**Kick-off: desktop six-axis arm, 3D printed**

Schools, small labs and home engineers ask us for a bench robot jointed like the industrial arms that their students will meet later. They want to open it, understand it, and reprint a broken link on an ordinary filament printer with a 250 mm square bed. We build to order, about 50 a year. It is a middle-priced product: cost matters, but the arm must do real work.

What it must do:
- Carry 0.2 kg at full reach, with the tool face at least 320 mm from the shoulder axis.
- Work with the tool pointing straight down, its face 50 mm above the bench, anywhere from 200 to 300 mm from the upright axis.
- Turn through at least 270° on its base. No joint may need more than 6 s for its whole travel.
- Drive these steady loads, from base to tool: 1.5, 6, 3, 0.8, 0.4 and 0.1 N·m.
- Come back to a taught point within 2 mm, approached from the same side.
- Not drop when power fails or the stop button is pressed. Sinking slowly is allowed.

What it must fit:
- Our bench plates have four M5 threads on 174 × 66 mm. The foot may cover 230 × 140 mm.
- Our grippers take four M3 screws on a 30 mm circle.
- The controller is a separate job in its own box. Only 24 V comes to the arm, 5 A at most.
- One person carries the arm between rooms: under 4.5 kg.

It works indoors at 15 to 30 °C, for a few hours a day, with people close by.

We have filament and resin printers, a bench lathe, a small mill and an assembly bench. Local suppliers do sheet work, turning, gear cutting, moulding, casting, grinding and coating, and the usual catalogues supply the rest.

---

**What the brief asks of each joint**

1. **The shoulder sets the drives.** I estimate 0.39 kg for the upper arm, 1.08 for the elbow with its drives, 0.5 for the forearm and 0.2 for the wrist. Stretched level with the payload, the shoulder needs (0.39 × 0.07 + 1.08 × 0.115 + 0.5 × 0.23 + 0.2 × 0.32 + 0.2 × 0.36) × 9.81 = about 3.95 N·m. The elbow needs (0.5 × 0.085 + 0.2 × 0.18 + 0.2 × 0.217 − 1.08 × 0.027) × 9.81 = 0.9 N·m, because its own motors balance part of the forearm. The brief's 6 and 3 N·m therefore govern.

2. **Link lengths.** The upper arm is 142 mm, the forearm 180 mm, and the tool face stands 37 mm beyond the wrist: 359 mm from the shoulder. The last three axes meet in one point, which keeps the controller's equations solvable directly.

**One arm beside the turret**

3. **A single upper arm, with the motors on the other side.** A forked arm would be stiffer, but its second cheek must pass outside the shoulder motor, whose rear lies 85.5 mm from the middle. The fork would be 125 mm wide inside. The single arm runs on two 6804 bearings on a fixed, flanged axle.

4. **The base motor rides on the turret.** On the foot's 8.5 mm wing, a 58 mm motor would reach 66.5 mm up. The shoulder motor swings past there with its underside at 54 mm. So the motor stands shaft down on a tail of the turret, and its 16-tooth pulley walks round 96 teeth printed on the base.

**Enough torque without hot motors**

5. **Steppers, 24 V, without encoders.** The available torque is (0.707 × holding torque × set current / rated current − drag) × ratio × efficiency. I assume an efficiency of 0.95 for the base and 0.72 elsewhere.

| Joint | Motor | Ratio | Current, A | Gives, N·m | Asked, N·m |
|---|---|---|---|---|---|
| Base | NEMA 17 × 58 | 6 | 1.3 | 1.56 | 1.5 |
| Shoulder | NEMA 17 × 58 | 73 | 0.65 | 6.5 | 6 |
| Elbow | NEMA 17 × 58 | 75 | 0.4 | 3.6 | 3 |
| Roll | NEMA 17 × 24 | 73 | 0.3 | 1.03 | 0.8 |
| Pitch | round NEMA 14 | 62.5 | 0.2 | 0.41 | 0.4 |
| Tool | NEMA 8, 19:1 gearhead | 19 | 0.15 | 0.10 | 0.1 |

6. **One reducer for four joints.** A 6:1 belt on the shoulder gives only 2.5 N·m at the motor's full 2 A. Two planetary stages of 5:1 share one printed ring of 48 teeth, module 0.7. The suns are hobbed steel with 12 teeth and the planets hobbed acetal with 18. A pressure angle of 25° keeps 12 teeth free of undercut. The second stage carries five times the torque of the first, so its planets are 9.6 mm wide against 3.6.

7. **A last stage at each joint.** The 25:1 reducer alone would need 1.56 A for 6 N·m at the shoulder, nearly six times the heat in a motor mounted on PETG.
   - Shoulder: a 13:38 spur pair, module 1.5. At 6 N·m its tooth force is 6 / 0.0285 = 210 N. If the arm is pushed until the motor slips, I estimate 84 MPa in the wheel, too much for PETG; it is hobbed from 7075.
   - Elbow: the motor lies 55 mm from the axis. A 3:1 spur pair there needs an 82 mm wheel. A 9 mm GT3 belt needs a pulley of 57 mm.
   - Roll: the tooth force is only 0.8 / 0.0285 = 28 N, so this 13:38 pair is printed.

**A wrist that stays slim**

8. **The pitch motor sits in the neck.** Motor and reducer are 62 mm long, and the cheeks stand 45 mm apart, so they can't lie across the fork. They lie along the forearm instead. Mitre gears turn a cross shaft, and a 16:40 belt in one cheek turns the wrist. The tool motor stands free in a vented wrist block, which hangs on two short trunnions because the motor fills its middle.

**Stops, homing and leads**

9. **Stops and sensors.** Joints one to five have hard stops 3° past their ranges. Six inductive sensors home the arm.

10. **Leads run outside.** The trunk is Ø13; inside the Ø20 axle it would leave a 3.5 mm wall and no room for the centre bolt. Three braided sleeves join into the trunk, which ends in one 37-pin plug. The wrist sleeve has 230 mm of free length, where I estimate that the worst pose takes 200.

**Making fifty a year**

- **Links, housings, cover and light gears: filament-printed PETG.** Moulds don't pay at this volume, and customers can reprint them. Bearing seats are cut or reamed after printing, because a raw print doesn't hold a bearing fit. The upper arm and cheeks print on their outer faces, so that the layers lie in the plane of the load.
- **Suns, planets, shoulder pinion and wheel:** turned and hobbed in batches.
- **Output and cross shafts:** free-cutting steel, turned and milled; the cross shaft is also ground.
- **Axles, trunnions, spacers and tool hub:** turned aluminium.
- **Motor slide and sensor vane:** laser-cut sheet.
- **Bought:** 6 motors, 25 ball bearings, 3 belts, 3 pulleys, 2 mitre gears, 6 sensors, plugs, screws, inserts and dowels.

**Assembly and service**

1. Cut the seats, set the inserts and press in the bearings.
2. Build the four reducers from the nose inward, and close them with their motors, the pitch reducer with the neck as well.
3. Fit the shoulder drive and axle to the turret. Lay the base belt on its ledge, lower the turret and screw on the retainer from below. Drop the base motor into the belt, slide it outward and clamp it.
4. Fit the upper arm, set the spur mesh within the play of the axle's flange, and tighten.
5. Build the wrist, close the fork round it over a slack belt, and push the idler up from below.
6. Build the elbow, add the forearm, then the elbow drive, belt and bridge. Hang the elbow on the arm and set its idler.
7. Set the sensors and tie the harness.

The elbow belt can be tensioned from outside, but to change it the elbow must come off the arm. To change the base belt, the turret must come off.

**Check against the brief**

- Payload 0.2 kg: met on paper with its centre at the tool face, 3.95 N·m needed and 6.5 available.
- Reach 320 mm: met, 359 mm.
- Tool down from 200 to 300 mm: met; the links allow 334 mm at that height, and at 200 mm the elbow stands at −20°, inside its limit of −50°.
- Base turn 270°: met, 300°.
- Whole travel in 6 s: base and shoulder take 5 s plus ramps; to be tested.
- Joint loads: to be tested. The table covers all six, but base, pitch and tool have margins of only 2 to 4%, and it leaves out the torque that a stepper loses with speed. Those three must run nearer their ramp settings of 1.7, 0.35 and 0.18 A, if their heat allows.
- Return within 2 mm from the same side: to be tested. I estimate just under 0.6° of play at the shoulder, which is up to 3.8 mm at the tool when the load reverses.
- No drop: to be tested. There are no brakes. The controller's relay must short the shoulder and elbow windings; I estimate sinking below 1°/s.
- Bench threads: met, Ø5.5 holes at 174 × 66 mm.
- Gripper screws: missed as drawn. Four M3 inserts lie on the 30 mm circle, but the tool hub's screw heads stand 2.4 mm proud of the face and must be sunk.
- Foot: met, 206 × 119 mm of 230 × 140 mm.
- Reprinting on a 250 mm bed: partly missed. Every print fits, the longest at 215 mm, but the bearing seats, the carriers' pin holes, and the wrist block's bore for its trunnions, have to be cut or reamed afterwards. All of these must get crush ribs that grip straight from the printer; a trial has to show that the ribs hold, and that they keep gears and belts in line.
- 24 V, 5 A: the current settings add up to 3.0 A running and 4.1 A on ramps; the supply's draw is to be tested.
- Mass under 4.5 kg: estimated at 3.5 to 4 kg; to be weighed.
- Cost: not costed; parts and hours must be priced.
- 15 to 30 °C, a few hours a day: not shown. The motors' heat against PETG's softening near 70 °C, and the life of the printed rings and acetal planets, have to be worked out.
- People close by: open. Besides the belts, the force with which the links can strike or pinch must be worked out, and the currents limited to suit.

Weak spots that stay open: when the shoulder leans back more than 25°, the controller must hold the elbow between −40° and −20°, or it meets the base motor or the shoulder's sensor. A push by hand can still do that, so the shoulder's rear stop must come in to 25°. The trunk winds round the base on the bench, and needs clear space there, which the buyer must confirm.

**Belts within reach of pupils**

A bare belt would nip a finger where it runs onto its pulleys and its idler. So the bridge that holds the drive pulley's outer bearing is also the guard: a 2 mm lid and walls cover both runs, the drive pulley and the idler, and a web on the elbow closes them from behind. Only the belt's wraps show, round the front of the large pulley and, between the bridge's legs, round the rear of the drive pulley. There belt and pulley turn as one, and the legs stand 2 mm from the drive pulley, too close for a finger. The idler is fitted and set through an opening that its roller fills to within 3 mm as drawn, but 6 mm at the tight end of its slot; whether a fingertip then reaches the belt must be checked.

The guard's lid lies 0.7 mm from the upper arm's inner face. That face is flat for 72 mm from the elbow axis, and the bridge reaches 69.5 mm, so as drawn they clear each other through the whole elbow travel. If print errors and tilt under load, still to be added up, exceed the 0.7 mm, that face must be set back.

The base belt is still bare. The turret's tail roofs it, but from the side and from below a finger can reach the motor's pulley, where the belt pulls with 1.5 / 0.0306 = 49 N. I don't accept that. The tail must carry a printed guard beside and under the belt; its clearance to the foot and the leads through the whole base turn has to be worked out.

The model that follows lacks the base belt's guard, the ribbed seats, the sunk screws of the tool hub and the shoulder's rear stop at 25°. All four hold up the release, the ribbed seats too: we can cut the seats of the arms that we build, but a customer who reprints a broken link may have only a printer.

design.py (build123d, millimetres) builds the pieces and their assembly, and ends with product, the parts list, where each made piece names the folder of its shop programs. Its other words: bodies: what moves as one, the first standing still; joins: how the copies of a body hold; joints: a tree, each at 0 in the pose drawn; stops: copies that meet at the end of a range; couples: gears, screws, belts and cables; cables: drawn only; order: each copy with the way it comes from, and how far; show: about six seconds of the product at work; stands: false if it is held, hung or bolted down; mounted: what a wall, door or bench holds; yearly: how many are made in a year; spec: the ratings, loads, sizes and flows of such a product; drives: what moves each axis; tools: tool points with their payload. Part 1 of 4:

FILE: design.py
"""Desktop six-axis arm: printed links, four planetary reducers in printed housings, six steppers.

Each link is drawn in its own frame, with x to the rear, y along the shoulder axis away from the motors, and z up.
"""
from math import acos, atan, atan2, cos, degrees, pi, radians, sin, tan

from build123d import *


# ---- Axes and pose
SHOULDER_X, SHOULDER_Z = -12, 75
UPPER_ARM, FOREARM, TOOL_FACE = 142, 180, 37
POSE = {"base": 47, "shoulder": -3, "elbow": 6, "roll": 3, "pitch": -3, "tool": 28}
RANGES = {"base": (-150, 150), "shoulder": (-90, 60), "elbow": (-50, 90), "roll": (-135, 135), "pitch": (-100, 100), "tool": (-180, 180)}

# ---- Hard stops: a lug (inside, outside, from angle, to angle) on each link runs in a track of the link before it
OVERRUN, TRACK_PLAY = 3, 0.5  # degrees from the end of a range to its stop; room beside and under a lug
BASE_STOP, SHOULDER_STOP, ELBOW_STOP = (18, 29, 165, 195), (29, 41.5, 83, 207), (18, 24.5, 5, 35)
ROLL_STOP, PITCH_STOP = (13.5, 18.2, 255, 285), (12.5, 16.5, -12, 12)
ELBOW_TRACK, ROLL_TRACK, PITCH_TRACK = 4, 3, 3  # depths

# ---- Fits and screw holes in prints
LEAD, EDGE = 0.4, 0.3  # lead-in chamfer, broken edge
REAMED, PRESS = 0.03, 0.02  # over the size of a bought shaft or pin; under it, for a press seat in metal
SLIP = 0.3  # on the width of what is pushed together
GRIP, PUSH = 0.08, 0.2  # off the diameter of a bearing's seat; on that of a printed hole for a pin
GAP = 0.3  # end play between gears
M3_CLEAR, M4_CLEAR, M5_CLEAR = 3.4, 4.5, 5.5
M3_COARSE = 3.6  # ISO 273 coarse, for the fork's screws, which pass three prints
M3_HEAD = 6.2  # counterbore
PILOT = 2.4  # for 2.9 tapping screws
M3_INSERT, M4_INSERT = 4, 5
CROSS_PIN_D, CROSS_PIN_L = 2.5, 14  # spring pins
PROBE_D, PROBE_L, PROBE_GAP = 4, 12, 0.5  # barrel home sensors; their steel targets are as thick
LOCK_SEAT = 6  # from a sensor's axis to the mouth of the insert that takes its set screw

# ---- Ball bearings: bore, outside, width, outside of the inner ring
B6807, B6804, B6803 = (35, 47, 7, 39), (20, 32, 7, 23.8), (17, 26, 5, 19.9)
B6800, B688, MR115, B624, B623 = (10, 19, 5, 12.9), (8, 16, 5, 10.6), (5, 11, 4, 7), (4, 13, 5, 6.9), (3, 10, 4, 5.2)

# ---- Motors: NEMA 17 faces, a round NEMA 14 with two ears on the diagonal of those, and a NEMA 8 with a 22 mm gearhead
FACE, FACE_CORNER, FACE_HOLES, PILOT_D, PILOT_H = 42.3, 4.3, 31, 22, 2
LONG_MOTOR, FLAT_MOTOR = 58, 24
SHAFT_D, SHAFT_FLAT, SHAFT_L = 5, 2, 15
TIE_SEAT, PLUG_W, PLUG_H, PLUG_OUT = 2.5, 15.5, 6.5, 8
ROUND_D, ROUND_MOTOR, ROUND_PILOT, MOTOR_EAR_W, MOTOR_EAR_T = 36.5, 20, 16, 7, 2
SMALL_FACE, SMALL_MOTOR, GEARHEAD_D, GEARHEAD_L, GEARHEAD_PILOT, LOW_PILOT_H = 20.3, 28, 22, 22, 14, 1.5
SMALL_HOLES_D, SMALL_TAPPED, SMALL_SHAFT, SMALL_FLAT = 19, 4, 4, 1.5

# ---- Reducer, along its axis from the motor's face
PLATE_T, NOSE = 6, 42
PLATE_SPIGOT = 1.2
MODULE, SUN, PLANET, RING = 0.7, 12, 18, 48
PLANET_FORM = {"angle": 25, "addendum": 0.9, "dedendum": 1.25, "backlash": 0.04}  # hobbed suns and planets
RING_SPACES = PLANET_FORM | {"addendum": 1.15, "dedendum": 0.9, "backlash": -0.16}  # the printed ring has the play that a print needs
SPLINE_SPACES = PLANET_FORM | {"addendum": 1.1, "dedendum": 1.05, "backlash": -0.22}  # the second sun's seat in its carrier
STAGE = 1 + RING / SUN
ORBIT = MODULE * (SUN + PLANET) / 2
NARROW_W, PLANET_W = 3.6, 9.6  # the second stage carries five times the torque of the first
CARRIER_T, CARRIER_D, PIN_D, SHORT_PIN_L, PIN_L = 4.5, 30, 3, 8, 12
SPLINE_L, SUN_START, CARRIER_BORE, CARRIER_HOLE, CARRIER_HOLES_R = 3, 2.5, 5.2, 7, 10
SUN_DRILL, SUN_FLAT = 4, SHAFT_FLAT + 0.05  # the first sun's D-bore: its hole as drilled, and its broached flat
STAGE_1 = PLATE_T + PLATE_SPIGOT + GAP
CARRIER_1 = STAGE_1 + NARROW_W + GAP
STAGE_2 = CARRIER_1 + CARRIER_T + GAP
CARRIER_2 = STAGE_2 + PLANET_W + GAP
OUT_BEARINGS = (NOSE - 2 * B688[2] - 1, NOSE - B688[2])
OUT_D, OUT_FLAT, OUT_L = 8, 3.3, 14
NOSE_SEAT = 1.5  # counterbore of the four long screws
SOCKET, SOCKET_DEEP = 47.4, 7
SOCKET_FLOOR, SOCKET_MOUTH = 3.5, 26
SIDE_SCREWS, SIDE_BACK = 21.5, 3.5

# ---- Spur pair of the shoulder and of the roll
SPUR_MODULE, PINION, WHEEL = 1.5, 13, 38
SHOULDER_FORM, ROLL_FORM = (25, 0.1, 0.05), (20, 0.3, 0.1)  # pressure angle, the pinion's shift, and each gear's share of the backlash
SPUR_CENTRES = SPUR_MODULE * (PINION + WHEEL) / 2
PINION_HUB_D, PINION_HUB, PINION_L, PINION_PIN = 16, 5.5, 19, 3
NOSE_D, NOSE_L = 10.4, 0.5  # the step that bears on the reducer's inner ring
JOURNAL, PINION_BORE = PINION_L + NOSE_L, OUT_L + 0.5

# ---- Belts: pitch, pitch line over the tips, groove radius, groove depth, thickness of the back
GT2, GT3 = (2, 0.25, 0.6, 0.75, 0.6), (3, 0.38, 0.9, 1.15, 1.25)
BELT_W, ELBOW_BELT_W, TENSION = 6, 9, 2  # TENSION: each way in a slot
ELBOW_ROLLER, WRIST_ROLLER = (B624[1], 20, 2 * B624[2]), (B623[1], 14, 6.2)  # idlers: bore, outside, width
IDLER_SHIM, M4_WASHER, IDLER_NUT, IDLER_NUT_H = 1, 0.8, 7, 5
BASE_TEETH, SMALL_TEETH, ELBOW_TEETH, DRIVE_TEETH, WRIST_TEETH = 96, 16, 60, 20, 40
SMALL_PULLEY = {"bore": SHAFT_D, "d": 13, "hub": 6, "length": 14, "screw": 3}
DRIVE_PULLEY = {"bore": OUT_D, "d": 22, "hub": 6, "length": 16.5, "screw": 4}

# ---- Base
BASE_L, BASE_W, BASE_T, BASE_CORNER = 195, 88, 8.5, 9.5
BENCH_HOLES = (174, 66)  # for M5 bolts
RAMP = [(73.5, BASE_T), (60.5, 15.5), (52, 18)]
LUGS, LUG_END, LUG_TOP, LUG_HOLE, SLOT_END = [(34.5, 41.5), (52, 60.5)], 57, 15.5, 53.5, 38
HUB_R, HUB_Z, APRON_R = 43, 24, 59.5
BASE_PULLEY_Z = 32.4
BASE_BEARINGS = (9, BASE_PULLEY_Z - B6807[2])
SPINDLE_END = BASE_BEARINGS[0] + GAP
HOME_R, HOME_BOSS = 40, 11
LEDGE_R, LEDGE_Z = 31.4, 25  # the belt lies on it while the turret is lowered
POCKET_RING, POCKET_DEEP, POCKET_RIB = (33, 48.5), 14, 6  # the ribs in degrees
WING_POCKET = (56, 25, 5.5)  # from x, half width, depth
SPINDLE_D, SPINDLE_BORE, SPINDLE_SCREWS_D, SPINDLE_FLANGE, RETAINER_T = 42, 16, 25, 4, 4

# ---- Turret
SKIRT_R, SKIRT_IN, SKIRT_Z, SKIRT_TOP = 34.5, 32, 24.8, BASE_PULLEY_Z + 1
COLUMN = [(SKIRT_R, 35), (30.5, 43), (28, 56), (28, 72), (25.5, 88), (18, 104), (8, 112)]
DOME_R, DOME_CENTRE, DOME_DEEP, DOME_RIM, DOME_END = 43, 20, 41, 27, 34.5
DOME_LIP, POLE_Y, POLE_D = 36, -19.5, 33
SHOULDER_MOTOR_Y = -27.5
SHOULDER_NOSE = SHOULDER_MOTOR_Y + NOSE
BLOCK_END, BLOCK_Z, SHELF_Z = 39, 35, 42
TRACK_TOE = 5  # where the stop's track runs out of the block, its edge ends blunt
BASE_MOTOR_R, BASE_MOTOR_ANGLE, BASE_MOTOR_Z = 85.2, 8.4, 40
SLIDE_W, SLIDE_T, SLIDE_HOLES = 59, 3, (28, 49.6)  # the base motor's plate
SLIDE_IN, TAIL_RIB = 6.3, 3.5  # so far inward, the motor's pulley drops into the belt
TAIL_Z, TAIL_TOP = BASE_PULLEY_Z, BASE_MOTOR_Z - SLIDE_T
BASE_BELT_Z = 25.2
SENSOR_W, SENSOR_L, SENSOR_H, SENSOR_STEP, SENSOR_HOLES, SENSOR_HOLE_BACK = 18, 35, 18.5, 13, 11, 26.5  # SN04
SENSOR_Y, SENSOR_Z = 36.5, 118.4
HOME_PIN_L, HOME_LUG = 26, 10

# ---- Upper arm
ARM_IN, ARM_IN_TOP, ARM_OUT, ARM_STEP = 40, 50, 68, (58, 70)
ARM_R, ARM_TOP_R, WAIST, WAIST_SPAN = 43, 30, 39, (75, 104)
COLLAR_R, COLLAR_Y = 30, 35.2
VANE, VANE_T, VANE_SEAT = (44.5, 56, 90, 118), 1.5, 0.5  # it covers the sensor from upright to 28 degrees back
ARM_POCKETS, ARM_POCKET_DEEP = (28, 38.5), 21
CLAMP_Z, CLAMP_SCREWS, CLAMP_FOOT, TRUNK_D, SQUEEZE = (62, 98), 23, 3, 13, 0.8

# ---- Axle of the shoulder and of the elbow, from the back of its flange
AXLE_FLANGE_D, AXLE_FLANGE_T, AXLE_SCREWS_D = 31, 5, 25
AXLE_BEARINGS = (6, 24.5)
AXLE_END = AXLE_BEARINGS[1] + B6804[2]
AXLE_SHORT, CAP_T = 0.3, 2.5
SHOULDER_AXLE_Y, ELBOW_AXLE_Y = 15.5, 28
WHEEL_START, WHEEL_FACE, PULLEY_FACE = SHOULDER_NOSE + PINION_HUB - SHOULDER_AXLE_Y, ARM_IN - SHOULDER_AXLE_Y, ARM_IN_TOP - ELBOW_AXLE_Y
WHEEL_TEETH_END = WHEEL_START + PINION_L - PINION_HUB
HUB_SPIGOT, HUB_SCREWS_D, HUB_GRIP, HUB_TAPPED, WHEEL_HUB_D, HUB_SHOULDER = 37, 46, 11, 6, 52, B6804[1] - 3

# ---- Elbow
PLATE_FRONT, RING_R, BOSS_END, BOSS_TOP = -31.5, 33.5, -10.5, 16.5
PLATE_BACK, ROLL_NOSE = PLATE_FRONT + SOCKET_FLOOR + SOCKET_DEEP, PLATE_FRONT + SOCKET_FLOOR
ROLL_BEARINGS = (-27, BOSS_END - B6803[2])
ELBOW_MOTOR_AT, ELBOW_MOTOR_ROLL, ELBOW_NOSE = (52, -17.5), 24, 28
WALL_IN, WALL_OUT, SADDLE = 19, 33, (16, -22, 5)
ELBOW_BELT_Y, ELBOW_IDLER, ELBOW_IDLER_Y, ELBOW_SLOT = 34.8, (41.3, 12.9), 34.3, (-3, 2.5)  # the slot's ends, from the idler
BRIDGE_FOOT, BRIDGE_SEAT, BRIDGE_GRIP, BRIDGE_LEG = WALL_OUT - ELBOW_NOSE, 17.3, 12, 8.4  # from the reducer's nose
BRIDGE_SCREW, BRIDGE_DOWEL = (16.5, 7), (17.6, -0.5)
# The elbow belt's guard, in the elbow's x and z: the inside of its walls, as wheels; where it ends, at the rear within the bridge's legs; and the web behind it
BELT_GUARD = [(0, 0, 31.5), (*ELBOW_MOTOR_AT, 14), (*ELBOW_IDLER, 13.5)]
GUARD_ENDS = [(10, -42), (44.6, -42), (65, 4), (65, 40), (10, 40)]
GUARD_BACK = [(3, 10), (40, 5), (58, 5), (54, 20), (43, 27.5), (3, 31)]
GUARD_T, GUARD_BORE = 2, 30.8  # thickness, and the radius that leaves the large pulley's flange free
ELBOW_MARK, MAST_L, MAST_IN, MAST_TOP = (23, 60), 10, 24, 47  # the sensor's radius and angle below the rear
SIDE_FLAT, LOCK_SCREWS = 33.3, (ROLL_BEARINGS[0] + B6803[2] / 2, 6.7)
LOBE_TOP = SPUR_CENTRES + FACE / 2
EAR, EAR_T, COVER_SCREW, COVER_GRIP = (26.5, -25.5), 4.4, (15, 46.5), 7
COVER_FRONT, COVER_CROWN, COVER_BORE, FLAG_SWEEP = -44.5, -51, 30.4, 40.2
HOLDER_X, HOLDER_SCREWS, HOLDER_R, HOLDER_FOOT, HOLDER_SLOT = -40, 7.5, 36.6, 2.5, 0.6
ROLL_MARK_R = SIDE_FLAT + (PROBE_D + PUSH) / 2  # of the roll's sensor and of the flag's pin
COVER_DIMPLE = (-41.5, 157)  # x, angle

# ---- Forearm
WHEEL_BACK, WHEEL_FRONT, WHEEL_END = -33.5, -42, BOSS_END - GAP
ROLL_DOWELS_D, ROLL_CAP_T, NECK_SCREWS_D, NECK_SCREW_X = 24, 3, 41, -37
PITCH_MOTOR_X = -75
SLEEVE, SLEEVE_CORNER, NECK_FRONT, NECK_ROUND, NECK_R, NECK_FLAT = 45.8, 5.3, -72.5, -46, 29.5, 23.5
FLAG_X, FLAG_T, FLAG_SCREWS, FLAG_FOOT = -45.4, 6, 10.5, 3
ROOT_BACK, ROOT_STEP, ROOT_FRONT = PITCH_MOTOR_X - PLATE_T, -118, -145
PITCH_NOSE = PITCH_MOTOR_X - NOSE
CHEEK_IN, CHEEK_OUT, CHEEK_WIDEST = 22.5, 37, -145
CHEEK_STEPS = [(CHEEK_IN, 24.3, 27), (23.5, 24.3, 27), (31, 18.6, 22.6)]  # y, radius at the wrist, half height
CHEEK_CROWN = [(31, 17.6, 21.6), (CHEEK_OUT, 13.2, 17.5)]
TIE_EAR, TIE_HOLE = 31.3, (-122.5, 28.2)
NEAR_SCREWS, FAR_SCREWS, FORK_SEAT = [(-122.2, 18), (-134.5, 14.5)], [(-122.2, -13.3), (-139.5, -13.6)], 30
CHEEK_HOLES = [(-160, 11, 3), (-158.5, 6, 2), (-157.5, 1.5, 3), (-150, 9, 3), (-140.5, 12, 3), (-122.5, 0, 2), (-156, -12, 3)]
CROSS_X, CROSS_BEARINGS = -134.5, (-CHEEK_IN - MR115[2], 31)
MITRE_TEETH, MITRE_R, MITRE_TOE, MITRE_HUB, MITRE_BACK, MITRE_SCREW = 20, 10, 7, 16, 17, 13.6  # from the cones' apex
WRIST_BELT_Y, WRIST_IDLER, WRIST_MARK = 22.8, (-153, -9.7), (19, -60)  # the sensor's radius and angle
CROSS_PULLEY_Y, CROSS_FLAT_W = 16, 6
CROSS_L = CROSS_BEARINGS[1] + MR115[2] - CROSS_BEARINGS[0]
CROSS_FLATS = [y - CROSS_BEARINGS[0] for y in (-MITRE_SCREW, CROSS_PULLEY_Y + SMALL_PULLEY["hub"] / 2)]
CHEEK_DOWELS, DOWEL_L = [(-143, 19.5), (-131, -20.5)], 6
BELT_POCKET, CROSS_SHIM = 30.75, 1
CROSS_SEAT = MR115[1] - PRESS  # N7: the cheeks are pushed by hand over the bearings of the cross shaft
CROSS_FLOAT = 0.4  # end room behind the cross shaft's far bearing; the near one locates it
MITRE_WINDOW = 12  # where a fork screw passes the mitre pinion's room
IDLER_PAD, TONGUE_W, IDLER_FLANGE, IDLER_CLAMP = 30, 8, 2.5, (9, 4.5)  # the wrist idler's slide

# ---- Wrist and tool, from the wrist's centre
BLOCK_W, BLOCK_CORNER, BLOCK_FRONT, BLOCK_SWING = 44, 6.5, -13, 34
BLOCK_NOSE, BLOCK_NOSE_R = -24.5, 19.8
TOOL_MOTOR_X, TOOL_MOTOR_GRIP, TOOL_MARK_R = -19, 3, 15.5
ROOM_X, ROOM_W, VENT_W, NOTCH_X = -9, 26, 12, 15  # the air way round the tool motor
KEY_W, KEY_END, WRIST_PULLEY_END, PIVOT_BEARING, PIVOT_LIP = 15, 25, 29.7, 31, 14
TRUNNION_HEAD_D, TRUNNION_HEAD_T, TRUNNION_TAPPED = 12.5, 1.5, 13
TRUNNION_L = PIVOT_BEARING + B6800[2] - 0.2 - ROOM_W / 2
SHIM, PIVOT_SHIM, PIVOT_BOLT_L = 0.5, 1.5, 12
DRUM_D, DRUM_L, DRUM_SLOT, TOOL_HOLES_D = 38, 12, 5.5, 30
DRUM_PILOT = 10.6  # depth of the holes for the hub's screws
TOOL_HUB_D, TOOL_HUB_T, TOOL_BOSS_D, TOOL_HUB_L = 22, 2, 11, 11.5
TOOL_SCREWS_D, TOOL_HUB_HOLE, TOOL_SET_SCREW = 16, 3.2, 7.5  # the 22 mm flange coupling of a 4 mm shaft

# ---- Leads and sleeves
LEAD_D, LEAD_PITCH, PROBE_LEAD_D = 1.4, 2, 2.2  # JST PH pitch
SLEEVE_D = 8
TIE_W, TIE_T, EYE_W, EYE_L, EYE_BAR = 2.5, 1, 6, 8, 2  # cable ties, and the printed eyes that they pass through
INLINE_L, INLINE_W, INLINE_H = 14, 7, 5  # a sensor's plug in its socket

# ---- Turned rings: bore, outside, length
RING_EDGE = 0.2
RINGS = {
    "base_spacer": (B6807[0] + 0.2, B6807[3], BASE_BEARINGS[1] - BASE_BEARINGS[0] - B6807[2]),
    "axle_spacer": (B6804[0] + 0.2, B6804[3] - 0.3, AXLE_BEARINGS[1] - AXLE_BEARINGS[0] - B6804[2]),
    "axle_cap": (M5_CLEAR, B6804[3] - 0.3, CAP_T),
    "roll_spacer": (B6803[0] + 0.2, B6803[3] - 0.3, ROLL_BEARINGS[1] - ROLL_BEARINGS[0] - B6803[2]),
    "roll_cap": (M5_CLEAR, B6803[3] - 0.3, ROLL_CAP_T),
    "pivot_spacer": (B6800[0] + 0.1, TRUNNION_HEAD_D, PIVOT_BEARING - KEY_END),
    "cross_spacer": (SHAFT_D + 0.1, MR115[3], CHEEK_IN - MITRE_BACK),
}

X, Y, Z = Vector(1, 0, 0), Vector(0, 1, 0), Vector(0, 0, 1)
O = [(0, 0, 0)]
FOOT = (Align.CENTER, Align.CENTER, Align.MIN)
CUT, KEEP = Mode.SUBTRACT, Mode.INTERSECT


# ================================================================ Patterns, outlines and features

def polar(r, angle):
    return r * cos(radians(angle)), r * sin(radians(angle))


def circle_of(r, count, start=0):
    return [polar(r, start + 360 * k / count) for k in range(count)]


def square_of(width, height=None):
    return [(a * width / 2, b * (height or width) / 2) for a, b in ((1, 1), (-1, 1), (-1, -1), (1, -1))]


def at_x(x, points):
    return [(x, a, b) for a, b in points]


def at_y(y, points):
    return [(a, y, b) for a, b in points]


def at_z(z, points):
    return [(a, b, z) for a, b in points]


def about(centre, points):
    return [(centre[0] + a, centre[1] + b) for a, b in points]


def on(place, points):
    return [(place * Pos(*p)).position for p in points]


def way_of(place, way):
    return (place * Pos(way)).position - place.position


def seats(points, way):
    return [Plane(Vector(p), z_dir=way).location for p in points]


def outline(points, rounds=0):
    with BuildSketch() as sketch:
        area = sum(a[0] * b[1] - a[1] * b[0] for a, b in zip(points, points[1:] + points[:1]))
        Polygon(*(points if area > 0 else points[::-1]), align=None)
        if rounds:
            fillet(sketch.vertices(), rounds)
    return sketch.sketch


def mirrored(half):
    """The points of an outline that is symmetric about its second axis."""
    return half + [(-a, b) for a, b in half[::-1]]


def octagon_points(width, corner, height=None, rise=None):
    w, h = width / 2, (height or width) / 2
    return mirrored([(w - corner, -h), (w, (rise or corner) - h), (w, h - (rise or corner)), (w - corner, h)])


def octagon(width, corner, height=None, rise=None):
    return outline(octagon_points(width, corner, height, rise))


def slot(a, b, width):
    with BuildSketch() as sketch:
        SlotCenterPoint(((a[0] + b[0]) / 2, (a[1] + b[1]) / 2), b, width)
    return sketch.sketch


def sector(inside, outside, start, end):
    with BuildSketch() as sketch:
        with BuildLine():
            inner, outer = [CenterArc((0, 0), r, start, end - start) for r in (inside, outside)]
            Line(inner @ 0, outer @ 0)
            Line(inner @ 1, outer @ 1)
        make_face()
    return sketch.sketch


def track(lug, joint, sense=1):
    """What a lug sweeps from stop to stop. sense: -1 where the joint turns clockwise in the sketch."""
    inside, outside, start, end = lug
    low, high = sorted(sense * angle for angle in RANGES[joint])
    return sector(inside - TRACK_PLAY, outside + TRACK_PLAY, start + low - OVERRUN, end + high + OVERRUN)


def flatted(d, flat):
    """A shaft's section, with its flat toward +x."""
    with BuildSketch() as sketch:
        Circle(d / 2)
        with Locations((flat, 0)):
            Rectangle(d, d, align=(Align.MIN, Align.CENTER), mode=CUT)
    return sketch.sketch


def along_x(sketch, x0, x1, mode=Mode.ADD):
    extrude(Plane.YZ.offset(x0) * sketch, abs(x1 - x0), dir=X * (x1 - x0), mode=mode)


def along_y(sketch, y0, y1, mode=Mode.ADD):
    extrude(Plane.XZ.offset(-y0) * sketch, abs(y1 - y0), dir=Y * (y1 - y0), mode=mode)


def along_z(sketch, z0, z1, mode=Mode.ADD, place=Location()):
    extrude(place * Pos(0, 0, z0) * sketch, abs(z1 - z0), dir=way_of(place, Z * (z1 - z0)), mode=mode)


def block(xs, ys, zs, mode=Mode.ADD):
    with Locations((min(xs), min(ys), min(zs))):
        Box(*(max(span) - min(span) for span in (xs, ys, zs)), align=Align.MIN, mode=mode)


def post(points, way, d, length, mode=Mode.ADD):
    with Locations(*seats(points, way)):
        Cylinder(d / 2, length, align=FOOT, mode=mode)


def hole(points, way, d, depth, lead=0):
    post(points, way, d, depth, CUT)
    if lead:
        with Locations(*seats(points, way)):
            Cone(d / 2 + lead, d / 2, lead, align=FOOT, mode=CUT)


def turned(profile, at=(0, 0, 0), way=Z, mode=Mode.ADD):
    """Revolves a profile of (radius, height) points, or a sketch of them, about an axis."""
    sketch = outline(profile) if isinstance(profile, list) else profile
    revolve(seats([at], way)[0] * (Plane.XZ * sketch), Axis(at, way), mode=mode)


def tube_profile(bore, d, z0, z1, edge):
    r, R = bore / 2, d / 2
    return [(r + edge, z0), (R - edge, z0), (R, z0 + edge), (R, z1 - edge), (R - edge, z1), (r + edge, z1), (r, z1 - edge), (r, z0 + edge)]


def involute(angle):
    return tan(angle) - angle


def toothed(teeth, flank):
    """A wheel with a tooth on +x, from one flank given as (radius, half angle) points from root to tip."""
    radial = flank[0][1] == flank[1][1]
    rise, fall = ([polar(r, side * half) for r, half in flank] for side in (-1, 1))
    with BuildLine() as tooth:
        for points in (rise, fall):
            if radial:
                Line(*points[:2])
            Spline(*points[radial:])
        Line(rise[-1], fall[-1])
        Line(fall[0], polar(flank[0][0], 360 / teeth - flank[0][1]))
    return Face(Wire([edge.rotate(Axis.Z, 360 * k / teeth) for k in range(teeth) for edge in tooth.edges()]))


def flank_of(module, teeth, shift=0, angle=20, addendum=1, dedendum=1.25, backlash=0.1):
    pitch, alpha = module * teeth / 2, radians(angle)
    base, root, tip = pitch * cos(alpha), pitch - (dedendum - shift) * module, pitch + (addendum + shift) * module
    half = (module * (pi / 2 + 2 * shift * tan(alpha)) - backlash) / (2 * pitch) + involute(alpha)
    low = max(base, root)
    flank = [(r, degrees(half - involute(acos(base / r)))) for r in (low + (tip - low) * k / 4 for k in range(5))]
    return [(root, flank[0][1])] * (root < base) + flank


def gear(module, teeth, **form):
    return toothed(teeth, flank_of(module, teeth, **form))


def spur(teeth, angle, shift, backlash):
    """The wheel is shifted in as far as its pinion is shifted out."""
    return gear(SPUR_MODULE, teeth, angle=angle, shift=shift if teeth == PINION else -shift, backlash=backlash)


def tip_radius(belt, teeth):
    return belt[0] * teeth / (2 * pi) - belt[1]


def pulley(belt, teeth):
    with BuildSketch() as sketch:
        Circle(tip_radius(belt, teeth))
        with PolarLocations(tip_radius(belt, teeth) - belt[3] + belt[2], teeth):
            Circle(belt[2], mode=CUT)
    return sketch.sketch


def belt_loop(wheels, out):
    """The area inside a belt's path. wheels: (x, y, radius), anticlockwise; an idler on the belt's back has a negative radius."""
    wheels = [(Vector(x, y), r + out) for x, y, r in wheels]
    runs = []
    for (a, ra), (b, rb) in zip(wheels, wheels[1:] + wheels[:1]):
        runs.append(degrees(atan2((b - a).Y, (b - a).X) - acos((ra - rb) / (b - a).length)))
    with BuildSketch() as sketch:
        with BuildLine():
            for k, (centre, r) in enumerate(wheels):
                after, after_r = wheels[(k + 1) % len(wheels)]
                wrap = (runs[k] - runs[k - 1]) % 360 - 360 * (r < 0)
                ThreePointArc(*(centre + polar(r, runs[k - 1] + wrap * part) for part in (0, 0.5, 1)))
                Line(centre + polar(r, runs[k]), after + polar(after_r, runs[k]))
        make_face()
    return sketch.sketch


def socket(place, sides, reach=SOCKET / 2):
    """Cuts the square seat of a reducer's nose. sides: the faces, in degrees about its axis, that take two screws each."""
    way, mouth = way_of(place, Z), NOSE - SOCKET_DEEP
    along_z(octagon(FACE + SLIP, FACE_CORNER), mouth, NOSE, CUT, place)
    loft([place * Pos(0, 0, mouth + z) * octagon(FACE + SLIP + 2 * (LEAD - z), FACE_CORNER) for z in (0, LEAD)], mode=CUT)
    hole(on(place, at_z(NOSE, FACE_SCREWS)), way, M3_HEAD, 2)
    for side in sides:
        face = place * Rot(0, 0, side)
        hole(side_screws(face, FACE / 2), way_of(face, X), M3_CLEAR, reach - FACE / 2)
        hole(side_screws(face, SOCKET / 2), way_of(face, X), M3_HEAD, reach - SOCKET / 2 + 0.5)


def side_screws(face, r):
    return on(face, [(r, side * SIDE_SCREWS / 2, NOSE - SIDE_BACK) for side in (-1, 1)])


def tie_eye(place, reach):
    """A bridge for a cable tie. The sleeve runs along the z of place, and the link lies toward -x, within reach."""
    top = -SLEEVE_D / 2
    along_z(outline(about(((top - reach) / 2, 0), square_of(reach + top, EYE_W))), -EYE_L / 2, EYE_L / 2, place=place)
    along_z(outline(about((top - EYE_BAR - 0.8, 0), square_of(1.6, EYE_W))), -TIE_W / 2 - 0.35, TIE_W / 2 + 0.35, CUT, place)


def probe_seat(place, lock, depth):
    """A barrel sensor's hole, entered from behind, and the seat of its set screw."""
    back, side = way_of(place, Z), way_of(place, X)
    hole(on(place, [(0, 0, depth)]), -back, PROBE_D + SLIP, depth, LEAD)
    hole(on(place, [(0, 0, lock)]), side, M3_INSERT, LOCK_SEAT)
    hole(on(place, [(LOCK_SEAT, 0, lock)]), side, M3_HEAD, 15)


# Hole patterns
FACE_SCREWS, SMALL_SCREWS, PLANET_PINS = square_of(FACE_HOLES), circle_of(SMALL_HOLES_D / 2, 3), circle_of(ORBIT, 3)
MOTOR_EARS, CARRIER_HOLES, NECK_SCREWS = FACE_SCREWS[::2], circle_of(CARRIER_HOLES_R, 3, 60), circle_of(NECK_SCREWS_D / 2, 4, 45)
NECK_INSERTS = at_z(-MOTOR_EAR_T, MOTOR_EARS) + at_z(0, FACE_SCREWS[1::2])
SPINDLE_SCREWS, AXLE_SCREWS, HUB_SCREWS = circle_of(SPINDLE_SCREWS_D / 2, 4, 45), circle_of(AXLE_SCREWS_D / 2, 8), circle_of(HUB_SCREWS_D / 2, 6, 30)
ROLL_DOWELS, TOOL_SCREWS, TOOL_HOLES = circle_of(ROLL_DOWELS_D / 2, 2, 90), circle_of(TOOL_SCREWS_D / 2, 4, 45), circle_of(TOOL_HOLES_D / 2, 4, 45)
SLIDE_SCREWS, BRIDGE_SCREWS, BRIDGE_DOWELS, IDLER_CLAMPS = square_of(*SLIDE_HOLES), mirrored([BRIDGE_SCREW]), mirrored([BRIDGE_DOWEL]), mirrored([IDLER_CLAMP])
SLIDE_SLOTS = [about(p, [polar(s * TENSION, BASE_MOTOR_ANGLE) for s in (-1, 1)]) for p in SLIDE_SCREWS]

# The drives, each in the frame of the link that carries it: z along the shaft, x toward the plug
BASE_MOTOR_AT = polar(BASE_MOTOR_R, BASE_MOTOR_ANGLE)
BASE_DRIVE = Plane((*BASE_MOTOR_AT, BASE_MOTOR_Z), -Y, -Z).location
SHOULDER_DRIVE = Plane((SHOULDER_X + SPUR_CENTRES, SHOULDER_MOTOR_Y, SHOULDER_Z), X, Y).location
ELBOW_DRIVE = Plane((ELBOW_MOTOR_AT[0], ELBOW_NOSE - NOSE, ELBOW_MOTOR_AT[1]), Z, Y).location * Rot(0, 0, ELBOW_MOTOR_ROLL)
ROLL_DRIVE = Plane((ROLL_NOSE + NOSE, 0, SPUR_CENTRES), -Y, -X).location
PITCH_DRIVE = Plane((PITCH_MOTOR_X, 0, 0), Z, -X).location
TOOL_DRIVE = Plane((TOOL_MOTOR_X, 0, 0), Z, -X).location
SHOULDER_SIDES, ELBOW_SIDES, ROLL_SIDES, PITCH_SIDES = [270], [0, 180], [0, 180], [0, 180]
ELBOW_AXIS = Plane((0, ELBOW_AXLE_Y, 0), X, Y).location
ELBOW_AXLE_SCREWS = [(x, z) for x, z in AXLE_SCREWS if x > -1]

# The barrel sensors, each in the frame of its link (z from its face toward its lead, x toward its set screw), and that screw's place along it.
# Each faces its target when the joint is at the upper end of its range
HOME_PIN = polar(HOME_R, -POSE["base"])
GROOVE = Rot(0, 0, RANGES["base"][1] - POSE["base"]) * Pos(HOME_R, 0, 0)
BASE_PROBE = GROOVE * Plane((0, 0, HUB_Z), X, -Z).location, 6
ELBOW_PROBE = ELBOW_AXIS * Plane((*polar(*ELBOW_MARK), AXLE_BEARINGS[0] - PROBE_GAP), Y, -Z).location, 6.5
WRIST_PROBE = Pos(-FOREARM, 0, 0) * Plane(at_y(CHEEK_IN, [polar(*WRIST_MARK)])[0], -Z, Y).location, 4
TOOL_PROBE = Plane((BLOCK_NOSE, 0, -TOOL_MARK_R), -Z, X).location, 10
ELBOW_TARGET = polar(ELBOW_MARK[0], ELBOW_MARK[1] + RANGES["elbow"][1])
WRIST_TARGET = polar(WRIST_MARK[0], WRIST_MARK[1] + RANGES["pitch"][1])
TOOL_TARGET = polar(TOOL_MARK_R, 270 - RANGES["tool"][1])

TURRET_TIE = Pos(SHOULDER_X + SPUR_CENTRES + SOCKET / 2 + 7.6, 30, 76) * Rot(-135, 0, 0)
ELBOW_TIE = Plane((0, 29.5, MAST_TOP + 9), Z, X).location
NECK_TIE = Plane((-66, 14, 33.6), Z, (-0.6, 0.8, 0)).location


# ================================================================ Base and turret

def make_base():
    half_l, half_w, deck = BASE_L / 2, BASE_W / 2, RAMP[-1][1]
    with BuildPart() as part:
        along_z(octagon(BASE_L, BASE_CORNER, BASE_W), 0, deck)
        for near, far in LUGS:
            for side in (-1, 1):
                block((side * near, side * far), (-LUG_END, LUG_END), (0, deck))
        along_y(outline(mirrored([(half_l, 0), (half_l, BASE_T), *RAMP])), -LUG_END, LUG_END, KEEP)
        along_x(outline(mirrored([(LUG_END, 0), (LUG_END, LUG_TOP - 2), (LUG_END - 2, LUG_TOP), (half_w, deck)])), -half_l, half_l, KEEP)
        # hub, with its apron and ribs between the lugs
        with BuildSketch(mode=Mode.PRIVATE) as hub:
            with BuildLine():
                Polyline((HUB_R, HUB_Z), (0, HUB_Z), (0, 0), (APRON_R, 0), (APRON_R, 8))
                ThreePointArc((APRON_R, 8), (54, 18), (HUB_R, HUB_Z))
            make_face()
        turned(hub.sketch)
        rib, toe = (outline(mirrored([(end, 0), (end, 12), (end - 4, 15.5), (end - 10, 17)])) for end in (54, 46))
        for side in (-1, 1):
            loft([Plane.YZ.offset(side * 25) * toe, Plane.YZ.offset(side * 30) * rib])
            along_x(rib, side * 30, side * LUGS[0][0])
        for x, y in square_of(2):
            block((x * LUGS[0][1], x * LUGS[1][0]), (y * SLOT_END, y * LUG_END), (0, HUB_Z), CUT)
        hole(at_z(LUG_TOP - 4, [p for lug in LUGS for p in square_of(sum(lug), 2 * LUG_HOLE)]), Z, 2, deck)
        # pocket in the apron
        block((-12.5, 12.5), (-APRON_R, -50.5), (7, HUB_Z), CUT)
        hole([(side * 9, -55, 7) for side in (-1, 1)], -Z, 2, 5)
        # strap eye and post
        along_z(outline(about((half_l + 3, 0), square_of(16, 31)), 2.5), 0, BASE_T)
        along_z(slot((half_l + 5.5, -10), (half_l + 5.5, 10), 5.5), 0, BASE_T, CUT)
        turned([(0, 0), (8, 0), (8, 12), (5.5, 17), (0, 17)], (71, 22, 0))
        hole([(71, 22, 17)], -Z, M5_CLEAR, 8)
        hole(at_z(BASE_T, square_of(*BENCH_HOLES)), -Z, M5_CLEAR, BASE_T, 1)
        # fixed pulley, with its lead-in and its ledge, bearing seats, and the track of the stop
        tip = tip_radius(GT2, BASE_TEETH)
        along_z(pulley(GT2, BASE_TEETH), HUB_Z, BASE_PULLEY_Z)
        turned([(tip - 1, BASE_PULLEY_Z), (tip + 1, BASE_PULLEY_Z), (tip + 1, BASE_PULLEY_Z - 2)], mode=CUT)
        post([(0, 0, HUB_Z)], Z, 2 * LEDGE_R, LEDGE_Z - HUB_Z)
        along_z(track(BASE_STOP, "base"), 0, BASE_BEARINGS[0], CUT)
        hole(O, Z, B6807[1] - 3, BASE_PULLEY_Z)
        hole(O, Z, B6807[1] - GRIP, BASE_BEARINGS[0] + B6807[2], LEAD)
        hole(O, Z, B6807[1] + 1, BASE_BEARINGS[0], LEAD)
        hole([(0, 0, BASE_PULLEY_Z)], -Z, B6807[1] - GRIP, B6807[2], LEAD)
        # sunk boss at the hub's edge
        post([(HOME_R, 0, deck)], Z, HOME_BOSS, HUB_Z - deck)
        hole([(HOME_R, 0, HUB_Z)], -Z, HOME_BOSS - 4.5, 1, LEAD)
        # home sensor, and the groove for its lead
        post(on(GROOVE, [(0, 0, deck)]), Z, HOME_BOSS, HUB_Z - deck)
        probe_seat(*BASE_PROBE, HUB_Z)
        groove = outline([(0, 0), (0, 11), (3, 11), (12, 4), (BASE_W, 4), (BASE_W, 0)])
        along_z(groove, -1.5, 1.5, CUT, GROOVE * Rot(90, 0, 0))
        # pockets in the underside: seven round the hub, beside the sensor, and two in each wing
        for k in range(7):
            along_z(sector(*POCKET_RING, 22.5 + POCKET_RIB / 2, 67.5 - POCKET_RIB / 2), 0, POCKET_DEEP, CUT, GROOVE * Pos(-HOME_R, 0, 0) * Rot(0, 0, 45 * k))
        start, width, depth = WING_POCKET
        for x, y in square_of(2):
            along_z(outline([(x * a, y * b) for a, b in ((start, 2), (half_l - 6, 2), (half_l - 6, width), (start, width))], 3), 0, depth, CUT)
    return part.part


def make_base_spindle():
    bore, seat, low = SPINDLE_BORE / 2, B6807[0] / 2, SPINDLE_END
    top = SKIRT_TOP + SPINDLE_FLANGE
    with BuildPart() as part:
        turned([(bore, low), (seat - LEAD, low), (seat, low + LEAD), (seat, BASE_PULLEY_Z), (B6807[3] / 2, BASE_PULLEY_Z), (B6807[3] / 2, SKIRT_TOP),
                (SPINDLE_D / 2, SKIRT_TOP), (SPINDLE_D / 2, top - LEAD), (SPINDLE_D / 2 - LEAD, top), (bore, top)])
        hole(at_z(top, SPINDLE_SCREWS), -Z, M4_CLEAR, top)
    return part.part


def make_base_retainer():
    with BuildPart() as part:
        turned(tube_profile(10, B6807[3], 0, RETAINER_T, 0.2))
        turned(tube_profile(10, SPINDLE_BORE - SLIP, 0, RETAINER_T + 3, LEAD))
        along_z(sector(*BASE_STOP), 0, RETAINER_T - TRACK_PLAY)
        hole(at_z(0, SPINDLE_SCREWS), Z, M4_CLEAR, RETAINER_T)
    return part.part


def make_turret():
    centre, half = (SHOULDER_X, SHOULDER_Z), SOCKET / 2
    axis = lambda y: (SHOULDER_X, y, SHOULDER_Z)
    drive_x, floor = SHOULDER_X + SPUR_CENTRES, SHOULDER_NOSE + SOCKET_FLOOR
    shelf, (motor_x, motor_y) = SHOULDER_Z - (FACE + SLIP) / 2 - LEAD, BASE_MOTOR_AT
    with BuildPart() as part:
        with BuildSketch(mode=Mode.PRIVATE) as column:
            with BuildLine():
                Polyline(COLUMN[-1], (0, COLUMN[-1][1]), (0, SKIRT_Z), (SKIRT_R, SKIRT_Z), COLUMN[0])
                Spline(*COLUMN)
            make_face()
        turned(column.sketch)
        with BuildSketch(mode=Mode.PRIVATE) as dome:
            with Locations((0, DOME_CENTRE)):
                Ellipse(DOME_R, DOME_DEEP)
            add(outline([(0, POLE_Y), (DOME_R + 1, POLE_Y), (DOME_R + 1, DOME_CENTRE), (0, DOME_CENTRE)]), mode=KEEP)
            add(outline([(0, DOME_CENTRE), (DOME_R, DOME_CENTRE), (DOME_R, DOME_RIM - 1), (DOME_R - 0.6, DOME_RIM), (DOME_LIP, DOME_END), (0, DOME_END)]))
        turned(dome.sketch, axis(0), Y)
        # flat side, seat of the axle's screws, and the bay of the shoulder drive
        block((SHOULDER_X, SKIRT_R), (-SKIRT_R, POLE_Y), (SHELF_Z, SENSOR_Z), CUT)
        hole([axis(POLE_Y)], -Y, POLE_D, 15)
        post([axis(POLE_Y)], Y, POLE_D - 1, 10)
        block((drive_x - FACE / 2 - 0.6, drive_x + half), (POLE_Y, SHOULDER_NOSE - SOCKET_DEEP), (shelf, SENSOR_Z), CUT)
        block((0, drive_x + half), (POLE_Y, BLOCK_END), (BLOCK_Z, shelf))
        along_y(outline(about((drive_x, SHOULDER_Z), square_of(SOCKET)), 2), SHOULDER_NOSE - SOCKET_DEEP, BLOCK_END)
        # a step for the sensor's vane, the track of the shoulder's stop, and the eye for the sleeve's tie
        block((drive_x - half, drive_x + half), (SENSOR_Y, BLOCK_END), (SHOULDER_Z + half - 6, SENSOR_Z), CUT)
        along_y(Pos(*centre) * track(SHOULDER_STOP, "shoulder", -1), COLLAR_Y - TRACK_PLAY, BLOCK_END, CUT)
        block((0, TRACK_TOE), (COLLAR_Y - TRACK_PLAY, BLOCK_END), (BLOCK_Z, SHELF_Z), CUT)
        tie_eye(TURRET_TIE, 8)
        # tail for the base motor's slide, with a cross wall, two ribs and a window
        root, end, reach = drive_x + half, motor_x + FACE / 2 + 4, SLIDE_W / 2 + 1.2 + TAIL_RIB
        block((root - 4, root), (motor_y - reach, motor_y + reach), (TAIL_Z, shelf))
        block((root, end), (motor_y - reach, motor_y + reach), (TAIL_Z, TAIL_TOP))
        for y in (motor_y - reach, motor_y + reach - TAIL_RIB):
            along_y(outline([(root, TAIL_TOP), (end, TAIL_TOP), (end, TAIL_TOP + 1.5), (root, shelf)]), y, y + TAIL_RIB)
        window = square_of(FACE_HOLES + 7.5 + SLIDE_IN + TENSION, FACE_HOLES + 9.5)
        along_z(outline(about((motor_x - (SLIDE_IN - TENSION) / 2, motor_y), window), 2.5), TAIL_Z, TAIL_TOP, CUT)
        hole(at_z(TAIL_Z, about(BASE_MOTOR_AT, SLIDE_SCREWS)), Z, M3_INSERT, TAIL_TOP - TAIL_Z)
        # lug on the skirt, lug for the home pin, and the pad of the shoulder's sensor
        along_z(outline([(-18, -28), (-3, -39), (2, -39), (5, -28)]), SKIRT_Z, COLUMN[0][1])
        along_z(slot((-0.5, -35.8), (-0.5, -28), 5), COLUMN[0][1], COLUMN[0][1] + 3)
        along_z(slot(HOME_PIN, (HOME_PIN[0], POLE_Y + 2), 9), shelf - HOME_LUG, shelf)
        hole([(*HOME_PIN, shelf - HOME_LUG)], Z, PROBE_D + PUSH, HUB_Z + PROBE_GAP + HOME_PIN_L + GAP - shelf + HOME_LUG, LEAD)
        along_z(outline(about((SHOULDER_X, 14), square_of(SENSOR_W - 1, 22)), 3), SENSOR_Z - 12, SENSOR_Z)
        hole([(SHOULDER_X + side * SENSOR_HOLES / 2, SENSOR_Y - SENSOR_HOLE_BACK, SENSOR_Z) for side in (-1, 1)], -Z, PILOT, 11)
        # room for the base pulley and its belt, and the spindle's seat
        hole([(0, 0, SKIRT_Z)], Z, 2 * SKIRT_IN, SKIRT_TOP - SKIRT_Z, 1.2)
        along_z(outline([(0, 0), polar(60, BASE_MOTOR_ANGLE - 66), polar(60, BASE_MOTOR_ANGLE), polar(60, BASE_MOTOR_ANGLE + 66)]), HUB_Z, SKIRT_TOP - 1, CUT)
        hole([(0, 0, SKIRT_TOP)], Z, SPINDLE_D + SLIP, SPINDLE_FLANGE, LEAD)
        hole(at_z(SKIRT_TOP + SPINDLE_FLANGE, SPINDLE_SCREWS), Z, M4_INSERT, 9.5)
        # rooms of the wheel and the pinion, and the seats of the pinion's outer bearing and of the axle
        hole([axis(floor)], Y, SPUR_MODULE * (WHEEL + 3), BLOCK_END)
        hole([(drive_x, SHOULDER_NOSE, SHOULDER_Z)], Y, SOCKET_MOUTH, JOURNAL)
        hole([(drive_x, BLOCK_END, SHOULDER_Z)], -Y, MR115[1] - REAMED, BLOCK_END - SHOULDER_NOSE, EDGE)
        socket(SHOULDER_DRIVE, SHOULDER_SIDES, DOME_R)
        hole([axis(floor)], -Y, AXLE_FLANGE_D + 0.2, floor - SHOULDER_AXLE_Y, LEAD)
        hole([axis(POLE_Y)], Y, M5_CLEAR, BLOCK_END)
        hole(at_y(POLE_Y, about(centre, AXLE_SCREWS)), Y, M3_CLEAR, BLOCK_END)
        # the well of the drive's inner screw is open toward the bay and over the socket
        well = about((drive_x, SHOULDER_NOSE - SOCKET_DEEP), square_of(SIDE_SCREWS + M3_HEAD, 2 * (SOCKET_DEEP - SIDE_BACK) + M3_HEAD))
        along_z(outline(well, M3_HEAD / 2), SHOULDER_Z + half, SENSOR_Z, CUT)
        # hole for greasing the wheel
        hole(at_y(DOME_CENTRE + 1.5, about(centre, [polar(DOME_R, 119)])), -Vector(*at_y(0, [polar(1, 119)])[0]), 4.5, 15)
    return part.part


def make_motor_slide():
    with BuildPart() as part:
        along_z(outline(square_of(FACE, SLIDE_W), 3), 0, SLIDE_T)
        hole(O, Z, PILOT_D + SLIP, SLIDE_T)
        hole(at_z(0, FACE_SCREWS), Z, M3_CLEAR, SLIDE_T)
        for ends in SLIDE_SLOTS:
            along_z(slot(*ends, M3_CLEAR), 0, SLIDE_T, CUT)
    return part.part


# ================================================================ Reducer

def make_motor_plate(width=FACE, corner=FACE_CORNER, pilot=PILOT_D):
    r, top = MODULE * (RING / 2 - RING_SPACES["dedendum"]) - 0.075, PLATE_T + PLATE_SPIGOT
    seat, floor, bore = pilot / 2 + 0.1, PILOT_H + LEAD, 7.1
    with BuildPart() as part:
        along_z(octagon(width, corner), 0, PLATE_T)
        # the spigot centres the ring gear, by the tips of its teeth, on the motor's pilot
        turned([(0, PLATE_T), (r, PLATE_T), (r, top - LEAD), (r - LEAD, top), (0, top)])
        hole(O, Z, 2 * seat, floor, LEAD)
        turned([(0, floor), (seat, floor), (bore, floor + seat - bore), (bore, top), (0, top)], mode=CUT)
        hole(at_z(0, FACE_SCREWS), Z, M3_CLEAR, PLATE_T)
    return part.part


def make_pitch_plate():
    return make_motor_plate(SLEEVE, SLEEVE_CORNER, ROUND_PILOT)


def make_ring_housing():
    with BuildPart() as part:
        with BuildSketch(Plane.XY.offset(PLATE_T)):
            add(octagon(FACE, FACE_CORNER))
        extrude(amount=NOSE - PLATE_T)
        # two flutes along each side
        for side in range(4):
            for s in (-1, 1):
                flute = outline([(FACE / 2, s * 3.5), (FACE / 2 - 1, s * 4.3), (FACE / 2 - 1, s * 9.7), (FACE / 2, s * 10.5)])
                along_z(flute, PLATE_T, NOSE - SOCKET_DEEP - 1, CUT, Rot(0, 0, 90 * side))
            hole(side_screws(Rot(0, 0, 90 * side), FACE / 2), -way_of(Rot(0, 0, 90 * side), X), PILOT, 8)
        along_z(Rot(0, 0, 180 / RING) * gear(MODULE, RING, **RING_SPACES), PLATE_T, CARRIER_2, CUT)
        hole([(0, 0, CARRIER_2)], Z, CARRIER_D + 2, OUT_BEARINGS[0] - CARRIER_2)
        hole(O, Z, B688[1] - 2.4, NOSE)
        hole([(0, 0, OUT_BEARINGS[0])], Z, B688[1] - GRIP, B688[2], LEAD)
        hole([(0, 0, NOSE)], -Z, B688[1] - GRIP, B688[2], LEAD)
        hole(at_z(NOSE, FACE_SCREWS), -Z, M3_CLEAR, NOSE)
        hole(at_z(NOSE, FACE_SCREWS), -Z, M3_HEAD, NOSE_SEAT)
    return part.part


def make_cut_gear(teeth, start, end, bore):
    with BuildPart() as part:
        along_z(gear(MODULE, teeth, **PLANET_FORM), start, end)
        hole([(0, 0, end)], -Z, bore, end - start, RING_EDGE)
        hole([(0, 0, start)], Z, bore, end - start, RING_EDGE)
    return part.part


# Teeth, from, to, bore
CUT_GEARS = {
    "sun": (SUN, SUN_START, STAGE_1 + NARROW_W, SHAFT_D + REAMED),
    "second_sun": (SUN, CARRIER_1 + CARRIER_T - SPLINE_L, STAGE_2 + PLANET_W, CARRIER_BORE),
    "planet": (PLANET, 0, PLANET_W, PIN_D + REAMED),
    "narrow_planet": (PLANET, 0, NARROW_W, PIN_D + REAMED),
}


def make_sun():
    """The flat of the motor's shaft drives it; retaining compound takes up the play and holds it lengthwise."""
    teeth, start, end, bore = CUT_GEARS["sun"]
    with BuildPart() as part:
        along_z(gear(MODULE, teeth, **PLANET_FORM), start, end)
        for z, way in ((start, Z), (end, -Z)):
            hole([(0, 0, z)], way, SUN_DRILL, end - start, (bore - SUN_DRILL) / 2 + RING_EDGE)
        along_z(flatted(bore, SUN_FLAT), start, end, CUT)
    return part.part

def make_second_sun():
    return make_cut_gear(*CUT_GEARS["second_sun"])


def make_planet():
    return make_cut_gear(*CUT_GEARS["planet"])


def make_narrow_planet():
    return make_cut_gear(*CUT_GEARS["narrow_planet"])


def make_carrier():
    top = CARRIER_1 + CARRIER_T
    with BuildPart() as part:
        turned([(0, CARRIER_1), (CARRIER_D / 2 - LEAD, CARRIER_1), (CARRIER_D / 2, CARRIER_1 + LEAD), (CARRIER_D / 2, top), (0, top)])
        along_z(gear(MODULE, SUN, **SPLINE_SPACES), top - SPLINE_L, top, CUT)
        hole([(0, 0, CARRIER_1)], Z, SHAFT_D + SLIP, CARRIER_T, EDGE)
        hole(at_z(CARRIER_1, PLANET_PINS), Z, PIN_D + REAMED, CARRIER_T, EDGE)
    return part.part


def output_profile(journal=False):
    """From the tip back to the carrier's face. journal: the elbow's shaft runs on into the bearing of its bridge."""
    r, R, back, small = OUT_D / 2, CARRIER_D / 2, CARRIER_2 + CARRIER_T, MR115[0] / 2
    end = NOSE + (BRIDGE_SEAT if journal else OUT_L)
    tip = [(small - EDGE, end + MR115[2]), (small, end + MR115[2] - EDGE), (small, end)] * journal
    return [*tip, (r - LEAD, end), (r, end - LEAD), (r, OUT_BEARINGS[0]), (NOSE_D / 2, OUT_BEARINGS[0]), (NOSE_D / 2, back), (R - EDGE, back), (R, back - EDGE), (R, CARRIER_2)]


def output_features(profile):
    """The second carrier and its flatted shaft, in one."""
    tip = profile[0][1]
    turned([(0, tip), *profile, (0, CARRIER_2)])
    block((OUT_FLAT, OUT_D), (-OUT_D, OUT_D), (NOSE, tip), CUT)
    hole(at_z(CARRIER_2, PLANET_PINS), Z, PIN_D - PRESS, CARRIER_T, EDGE)
    hole(at_z(CARRIER_2, CARRIER_HOLES), Z, CARRIER_HOLE, CARRIER_T)


def make_output_shaft():
    with BuildPart() as part:
        output_features(output_profile())
        hole([(0, -OUT_D / 2, NOSE + PINION_PIN)], Y, CROSS_PIN_D, OUT_D)
    return part.part


def make_elbow_shaft():
    with BuildPart() as part:
        output_features(output_profile(journal=True))
    return part.part


# ================================================================ Shoulder and upper arm

def pinion_profile():
    """From the nose to the toothed end."""
    tip = SPUR_MODULE * (PINION / 2 + 1 + SHOULDER_FORM[1])
    return [(NOSE_D / 2 - 0.1, 0), (NOSE_D / 2, 0.1), (NOSE_D / 2, NOSE_L), (PINION_HUB_D / 2, NOSE_L), (PINION_HUB_D / 2, PINION_HUB), (tip, PINION_HUB), (tip, PINION_L)]


def journal_profile():
    """From the journal's end back to the teeth."""
    r, end = MR115[0] / 2, JOURNAL + MR115[2]
    return [(r - EDGE, end), (r, end - EDGE), (r, JOURNAL), (MR115[3] / 2, JOURNAL), (MR115[3] / 2, PINION_L)]


def make_shoulder_pinion():
    drill = OUT_D - 0.2
    with BuildPart() as part:
        turned([(0, 0), *pinion_profile()[:-2], (0, PINION_HUB)])
        along_z(spur(PINION, *SHOULDER_FORM), PINION_HUB, PINION_L)
        turned([(0, JOURNAL + MR115[2]), *journal_profile(), (0, PINION_L)])
        hole(O, Z, OUT_D + REAMED, PINION_BORE, EDGE)
        turned([(0, PINION_BORE), (drill / 2, PINION_BORE), (drill / 2, PINION_BORE + 1), (0, PINION_BORE + 1 + 0.3 * drill)], mode=CUT)
        hole([(0, -PINION_HUB_D / 2, PINION_PIN)], Y, CROSS_PIN_D, PINION_HUB_D)
    return part.part


def axle_profile():
    """From the free end back to the flange's seat."""
    r, R, end = B6804[0] / 2, AXLE_FLANGE_D / 2, AXLE_END - AXLE_SHORT
    step = (B6804[3] - 0.3) / 2
    return [(r - LEAD, end), (r, end - LEAD), (r, AXLE_BEARINGS[0]), (step, AXLE_BEARINGS[0]), (step, AXLE_FLANGE_T), (R - EDGE, AXLE_FLANGE_T), (R, AXLE_FLANGE_T - EDGE), (R, 0)]


def make_axle():
    with BuildPart() as part:
        turned([(0, AXLE_END - AXLE_SHORT), *axle_profile(), (0, 0)])
        hole(O, Z, M5_CLEAR, AXLE_END)
        hole(at_z(0, AXLE_SCREWS), Z, 3, AXLE_BEARINGS[0])
    return part.part


def make_ring(bore, d, length):
    with BuildPart() as part:
        turned(tube_profile(bore, d, 0, length, RING_EDGE))
    return part.part


def make_base_spacer():
    return make_ring(*RINGS["base_spacer"])


def make_axle_spacer():
    return make_ring(*RINGS["axle_spacer"])


def make_axle_cap():
    return make_ring(*RINGS["axle_cap"])


def make_roll_spacer():
    return make_ring(*RINGS["roll_spacer"])


def make_roll_cap():
    return make_ring(*RINGS["roll_cap"])


def make_pivot_spacer():
    return make_ring(*RINGS["pivot_spacer"])


def make_cross_spacer():
    return make_ring(*RINGS["cross_spacer"])


def hub_features(start, face, grip, holes):
    """What the shoulder wheel and the elbow pulley share: a spigot, two bearing seats and six holes."""
    r = HUB_SPIGOT / 2
    turned([(0, face), (r, face), (r, AXLE_END - LEAD), (r - LEAD, AXLE_END), (0, AXLE_END)])
    hole(O, Z, HUB_SHOULDER, AXLE_END)
    hole([(0, 0, start)], Z, B6804[1] - grip, AXLE_BEARINGS[0] + B6804[2] - start, LEAD)
    hole([(0, 0, AXLE_END)], -Z, B6804[1] - grip, B6804[2], LEAD)
    hole(at_z(face, HUB_SCREWS), -Z, holes, HUB_TAPPED)


def make_shoulder_wheel():
    with BuildPart() as part:
        along_z(spur(WHEEL, *SHOULDER_FORM), WHEEL_START, WHEEL_TEETH_END)
        post([(0, 0, WHEEL_TEETH_END)], Z, WHEEL_HUB_D, WHEEL_FACE - WHEEL_TEETH_END)
        hub_features(WHEEL_START, WHEEL_FACE, PRESS, 3)
        hole(at_z(WHEEL_FACE, HUB_SCREWS), -Z, 2.5, HUB_TAPPED + 2.3)
    return part.part


def make_elbow_pulley():
    start, face, tip = AXLE_BEARINGS[0], PULLEY_FACE, tip_radius(GT3, ELBOW_TEETH)
    flange = ELBOW_BELT_Y + ELBOW_BELT_W + 1 - ELBOW_AXLE_Y
    with BuildPart() as part:
        along_z(pulley(GT3, ELBOW_TEETH), start, flange)
        turned([(tip - 0.8, start), (tip + 0.8, start), (tip + 0.8, start + 1.6)], mode=CUT)
        turned([(0, flange), (tip, flange), (tip + 1.5, flange + 1.5), (tip + 1.5, face), (0, face)])
        hub_features(start, face, GRIP, M3_INSERT)
        along_z(track(ELBOW_STOP, "elbow"), start, start + ELBOW_TRACK, CUT)
        hole([(*ELBOW_TARGET, start)], Z, PROBE_D + PUSH, DOWEL_L, EDGE)
    return part.part
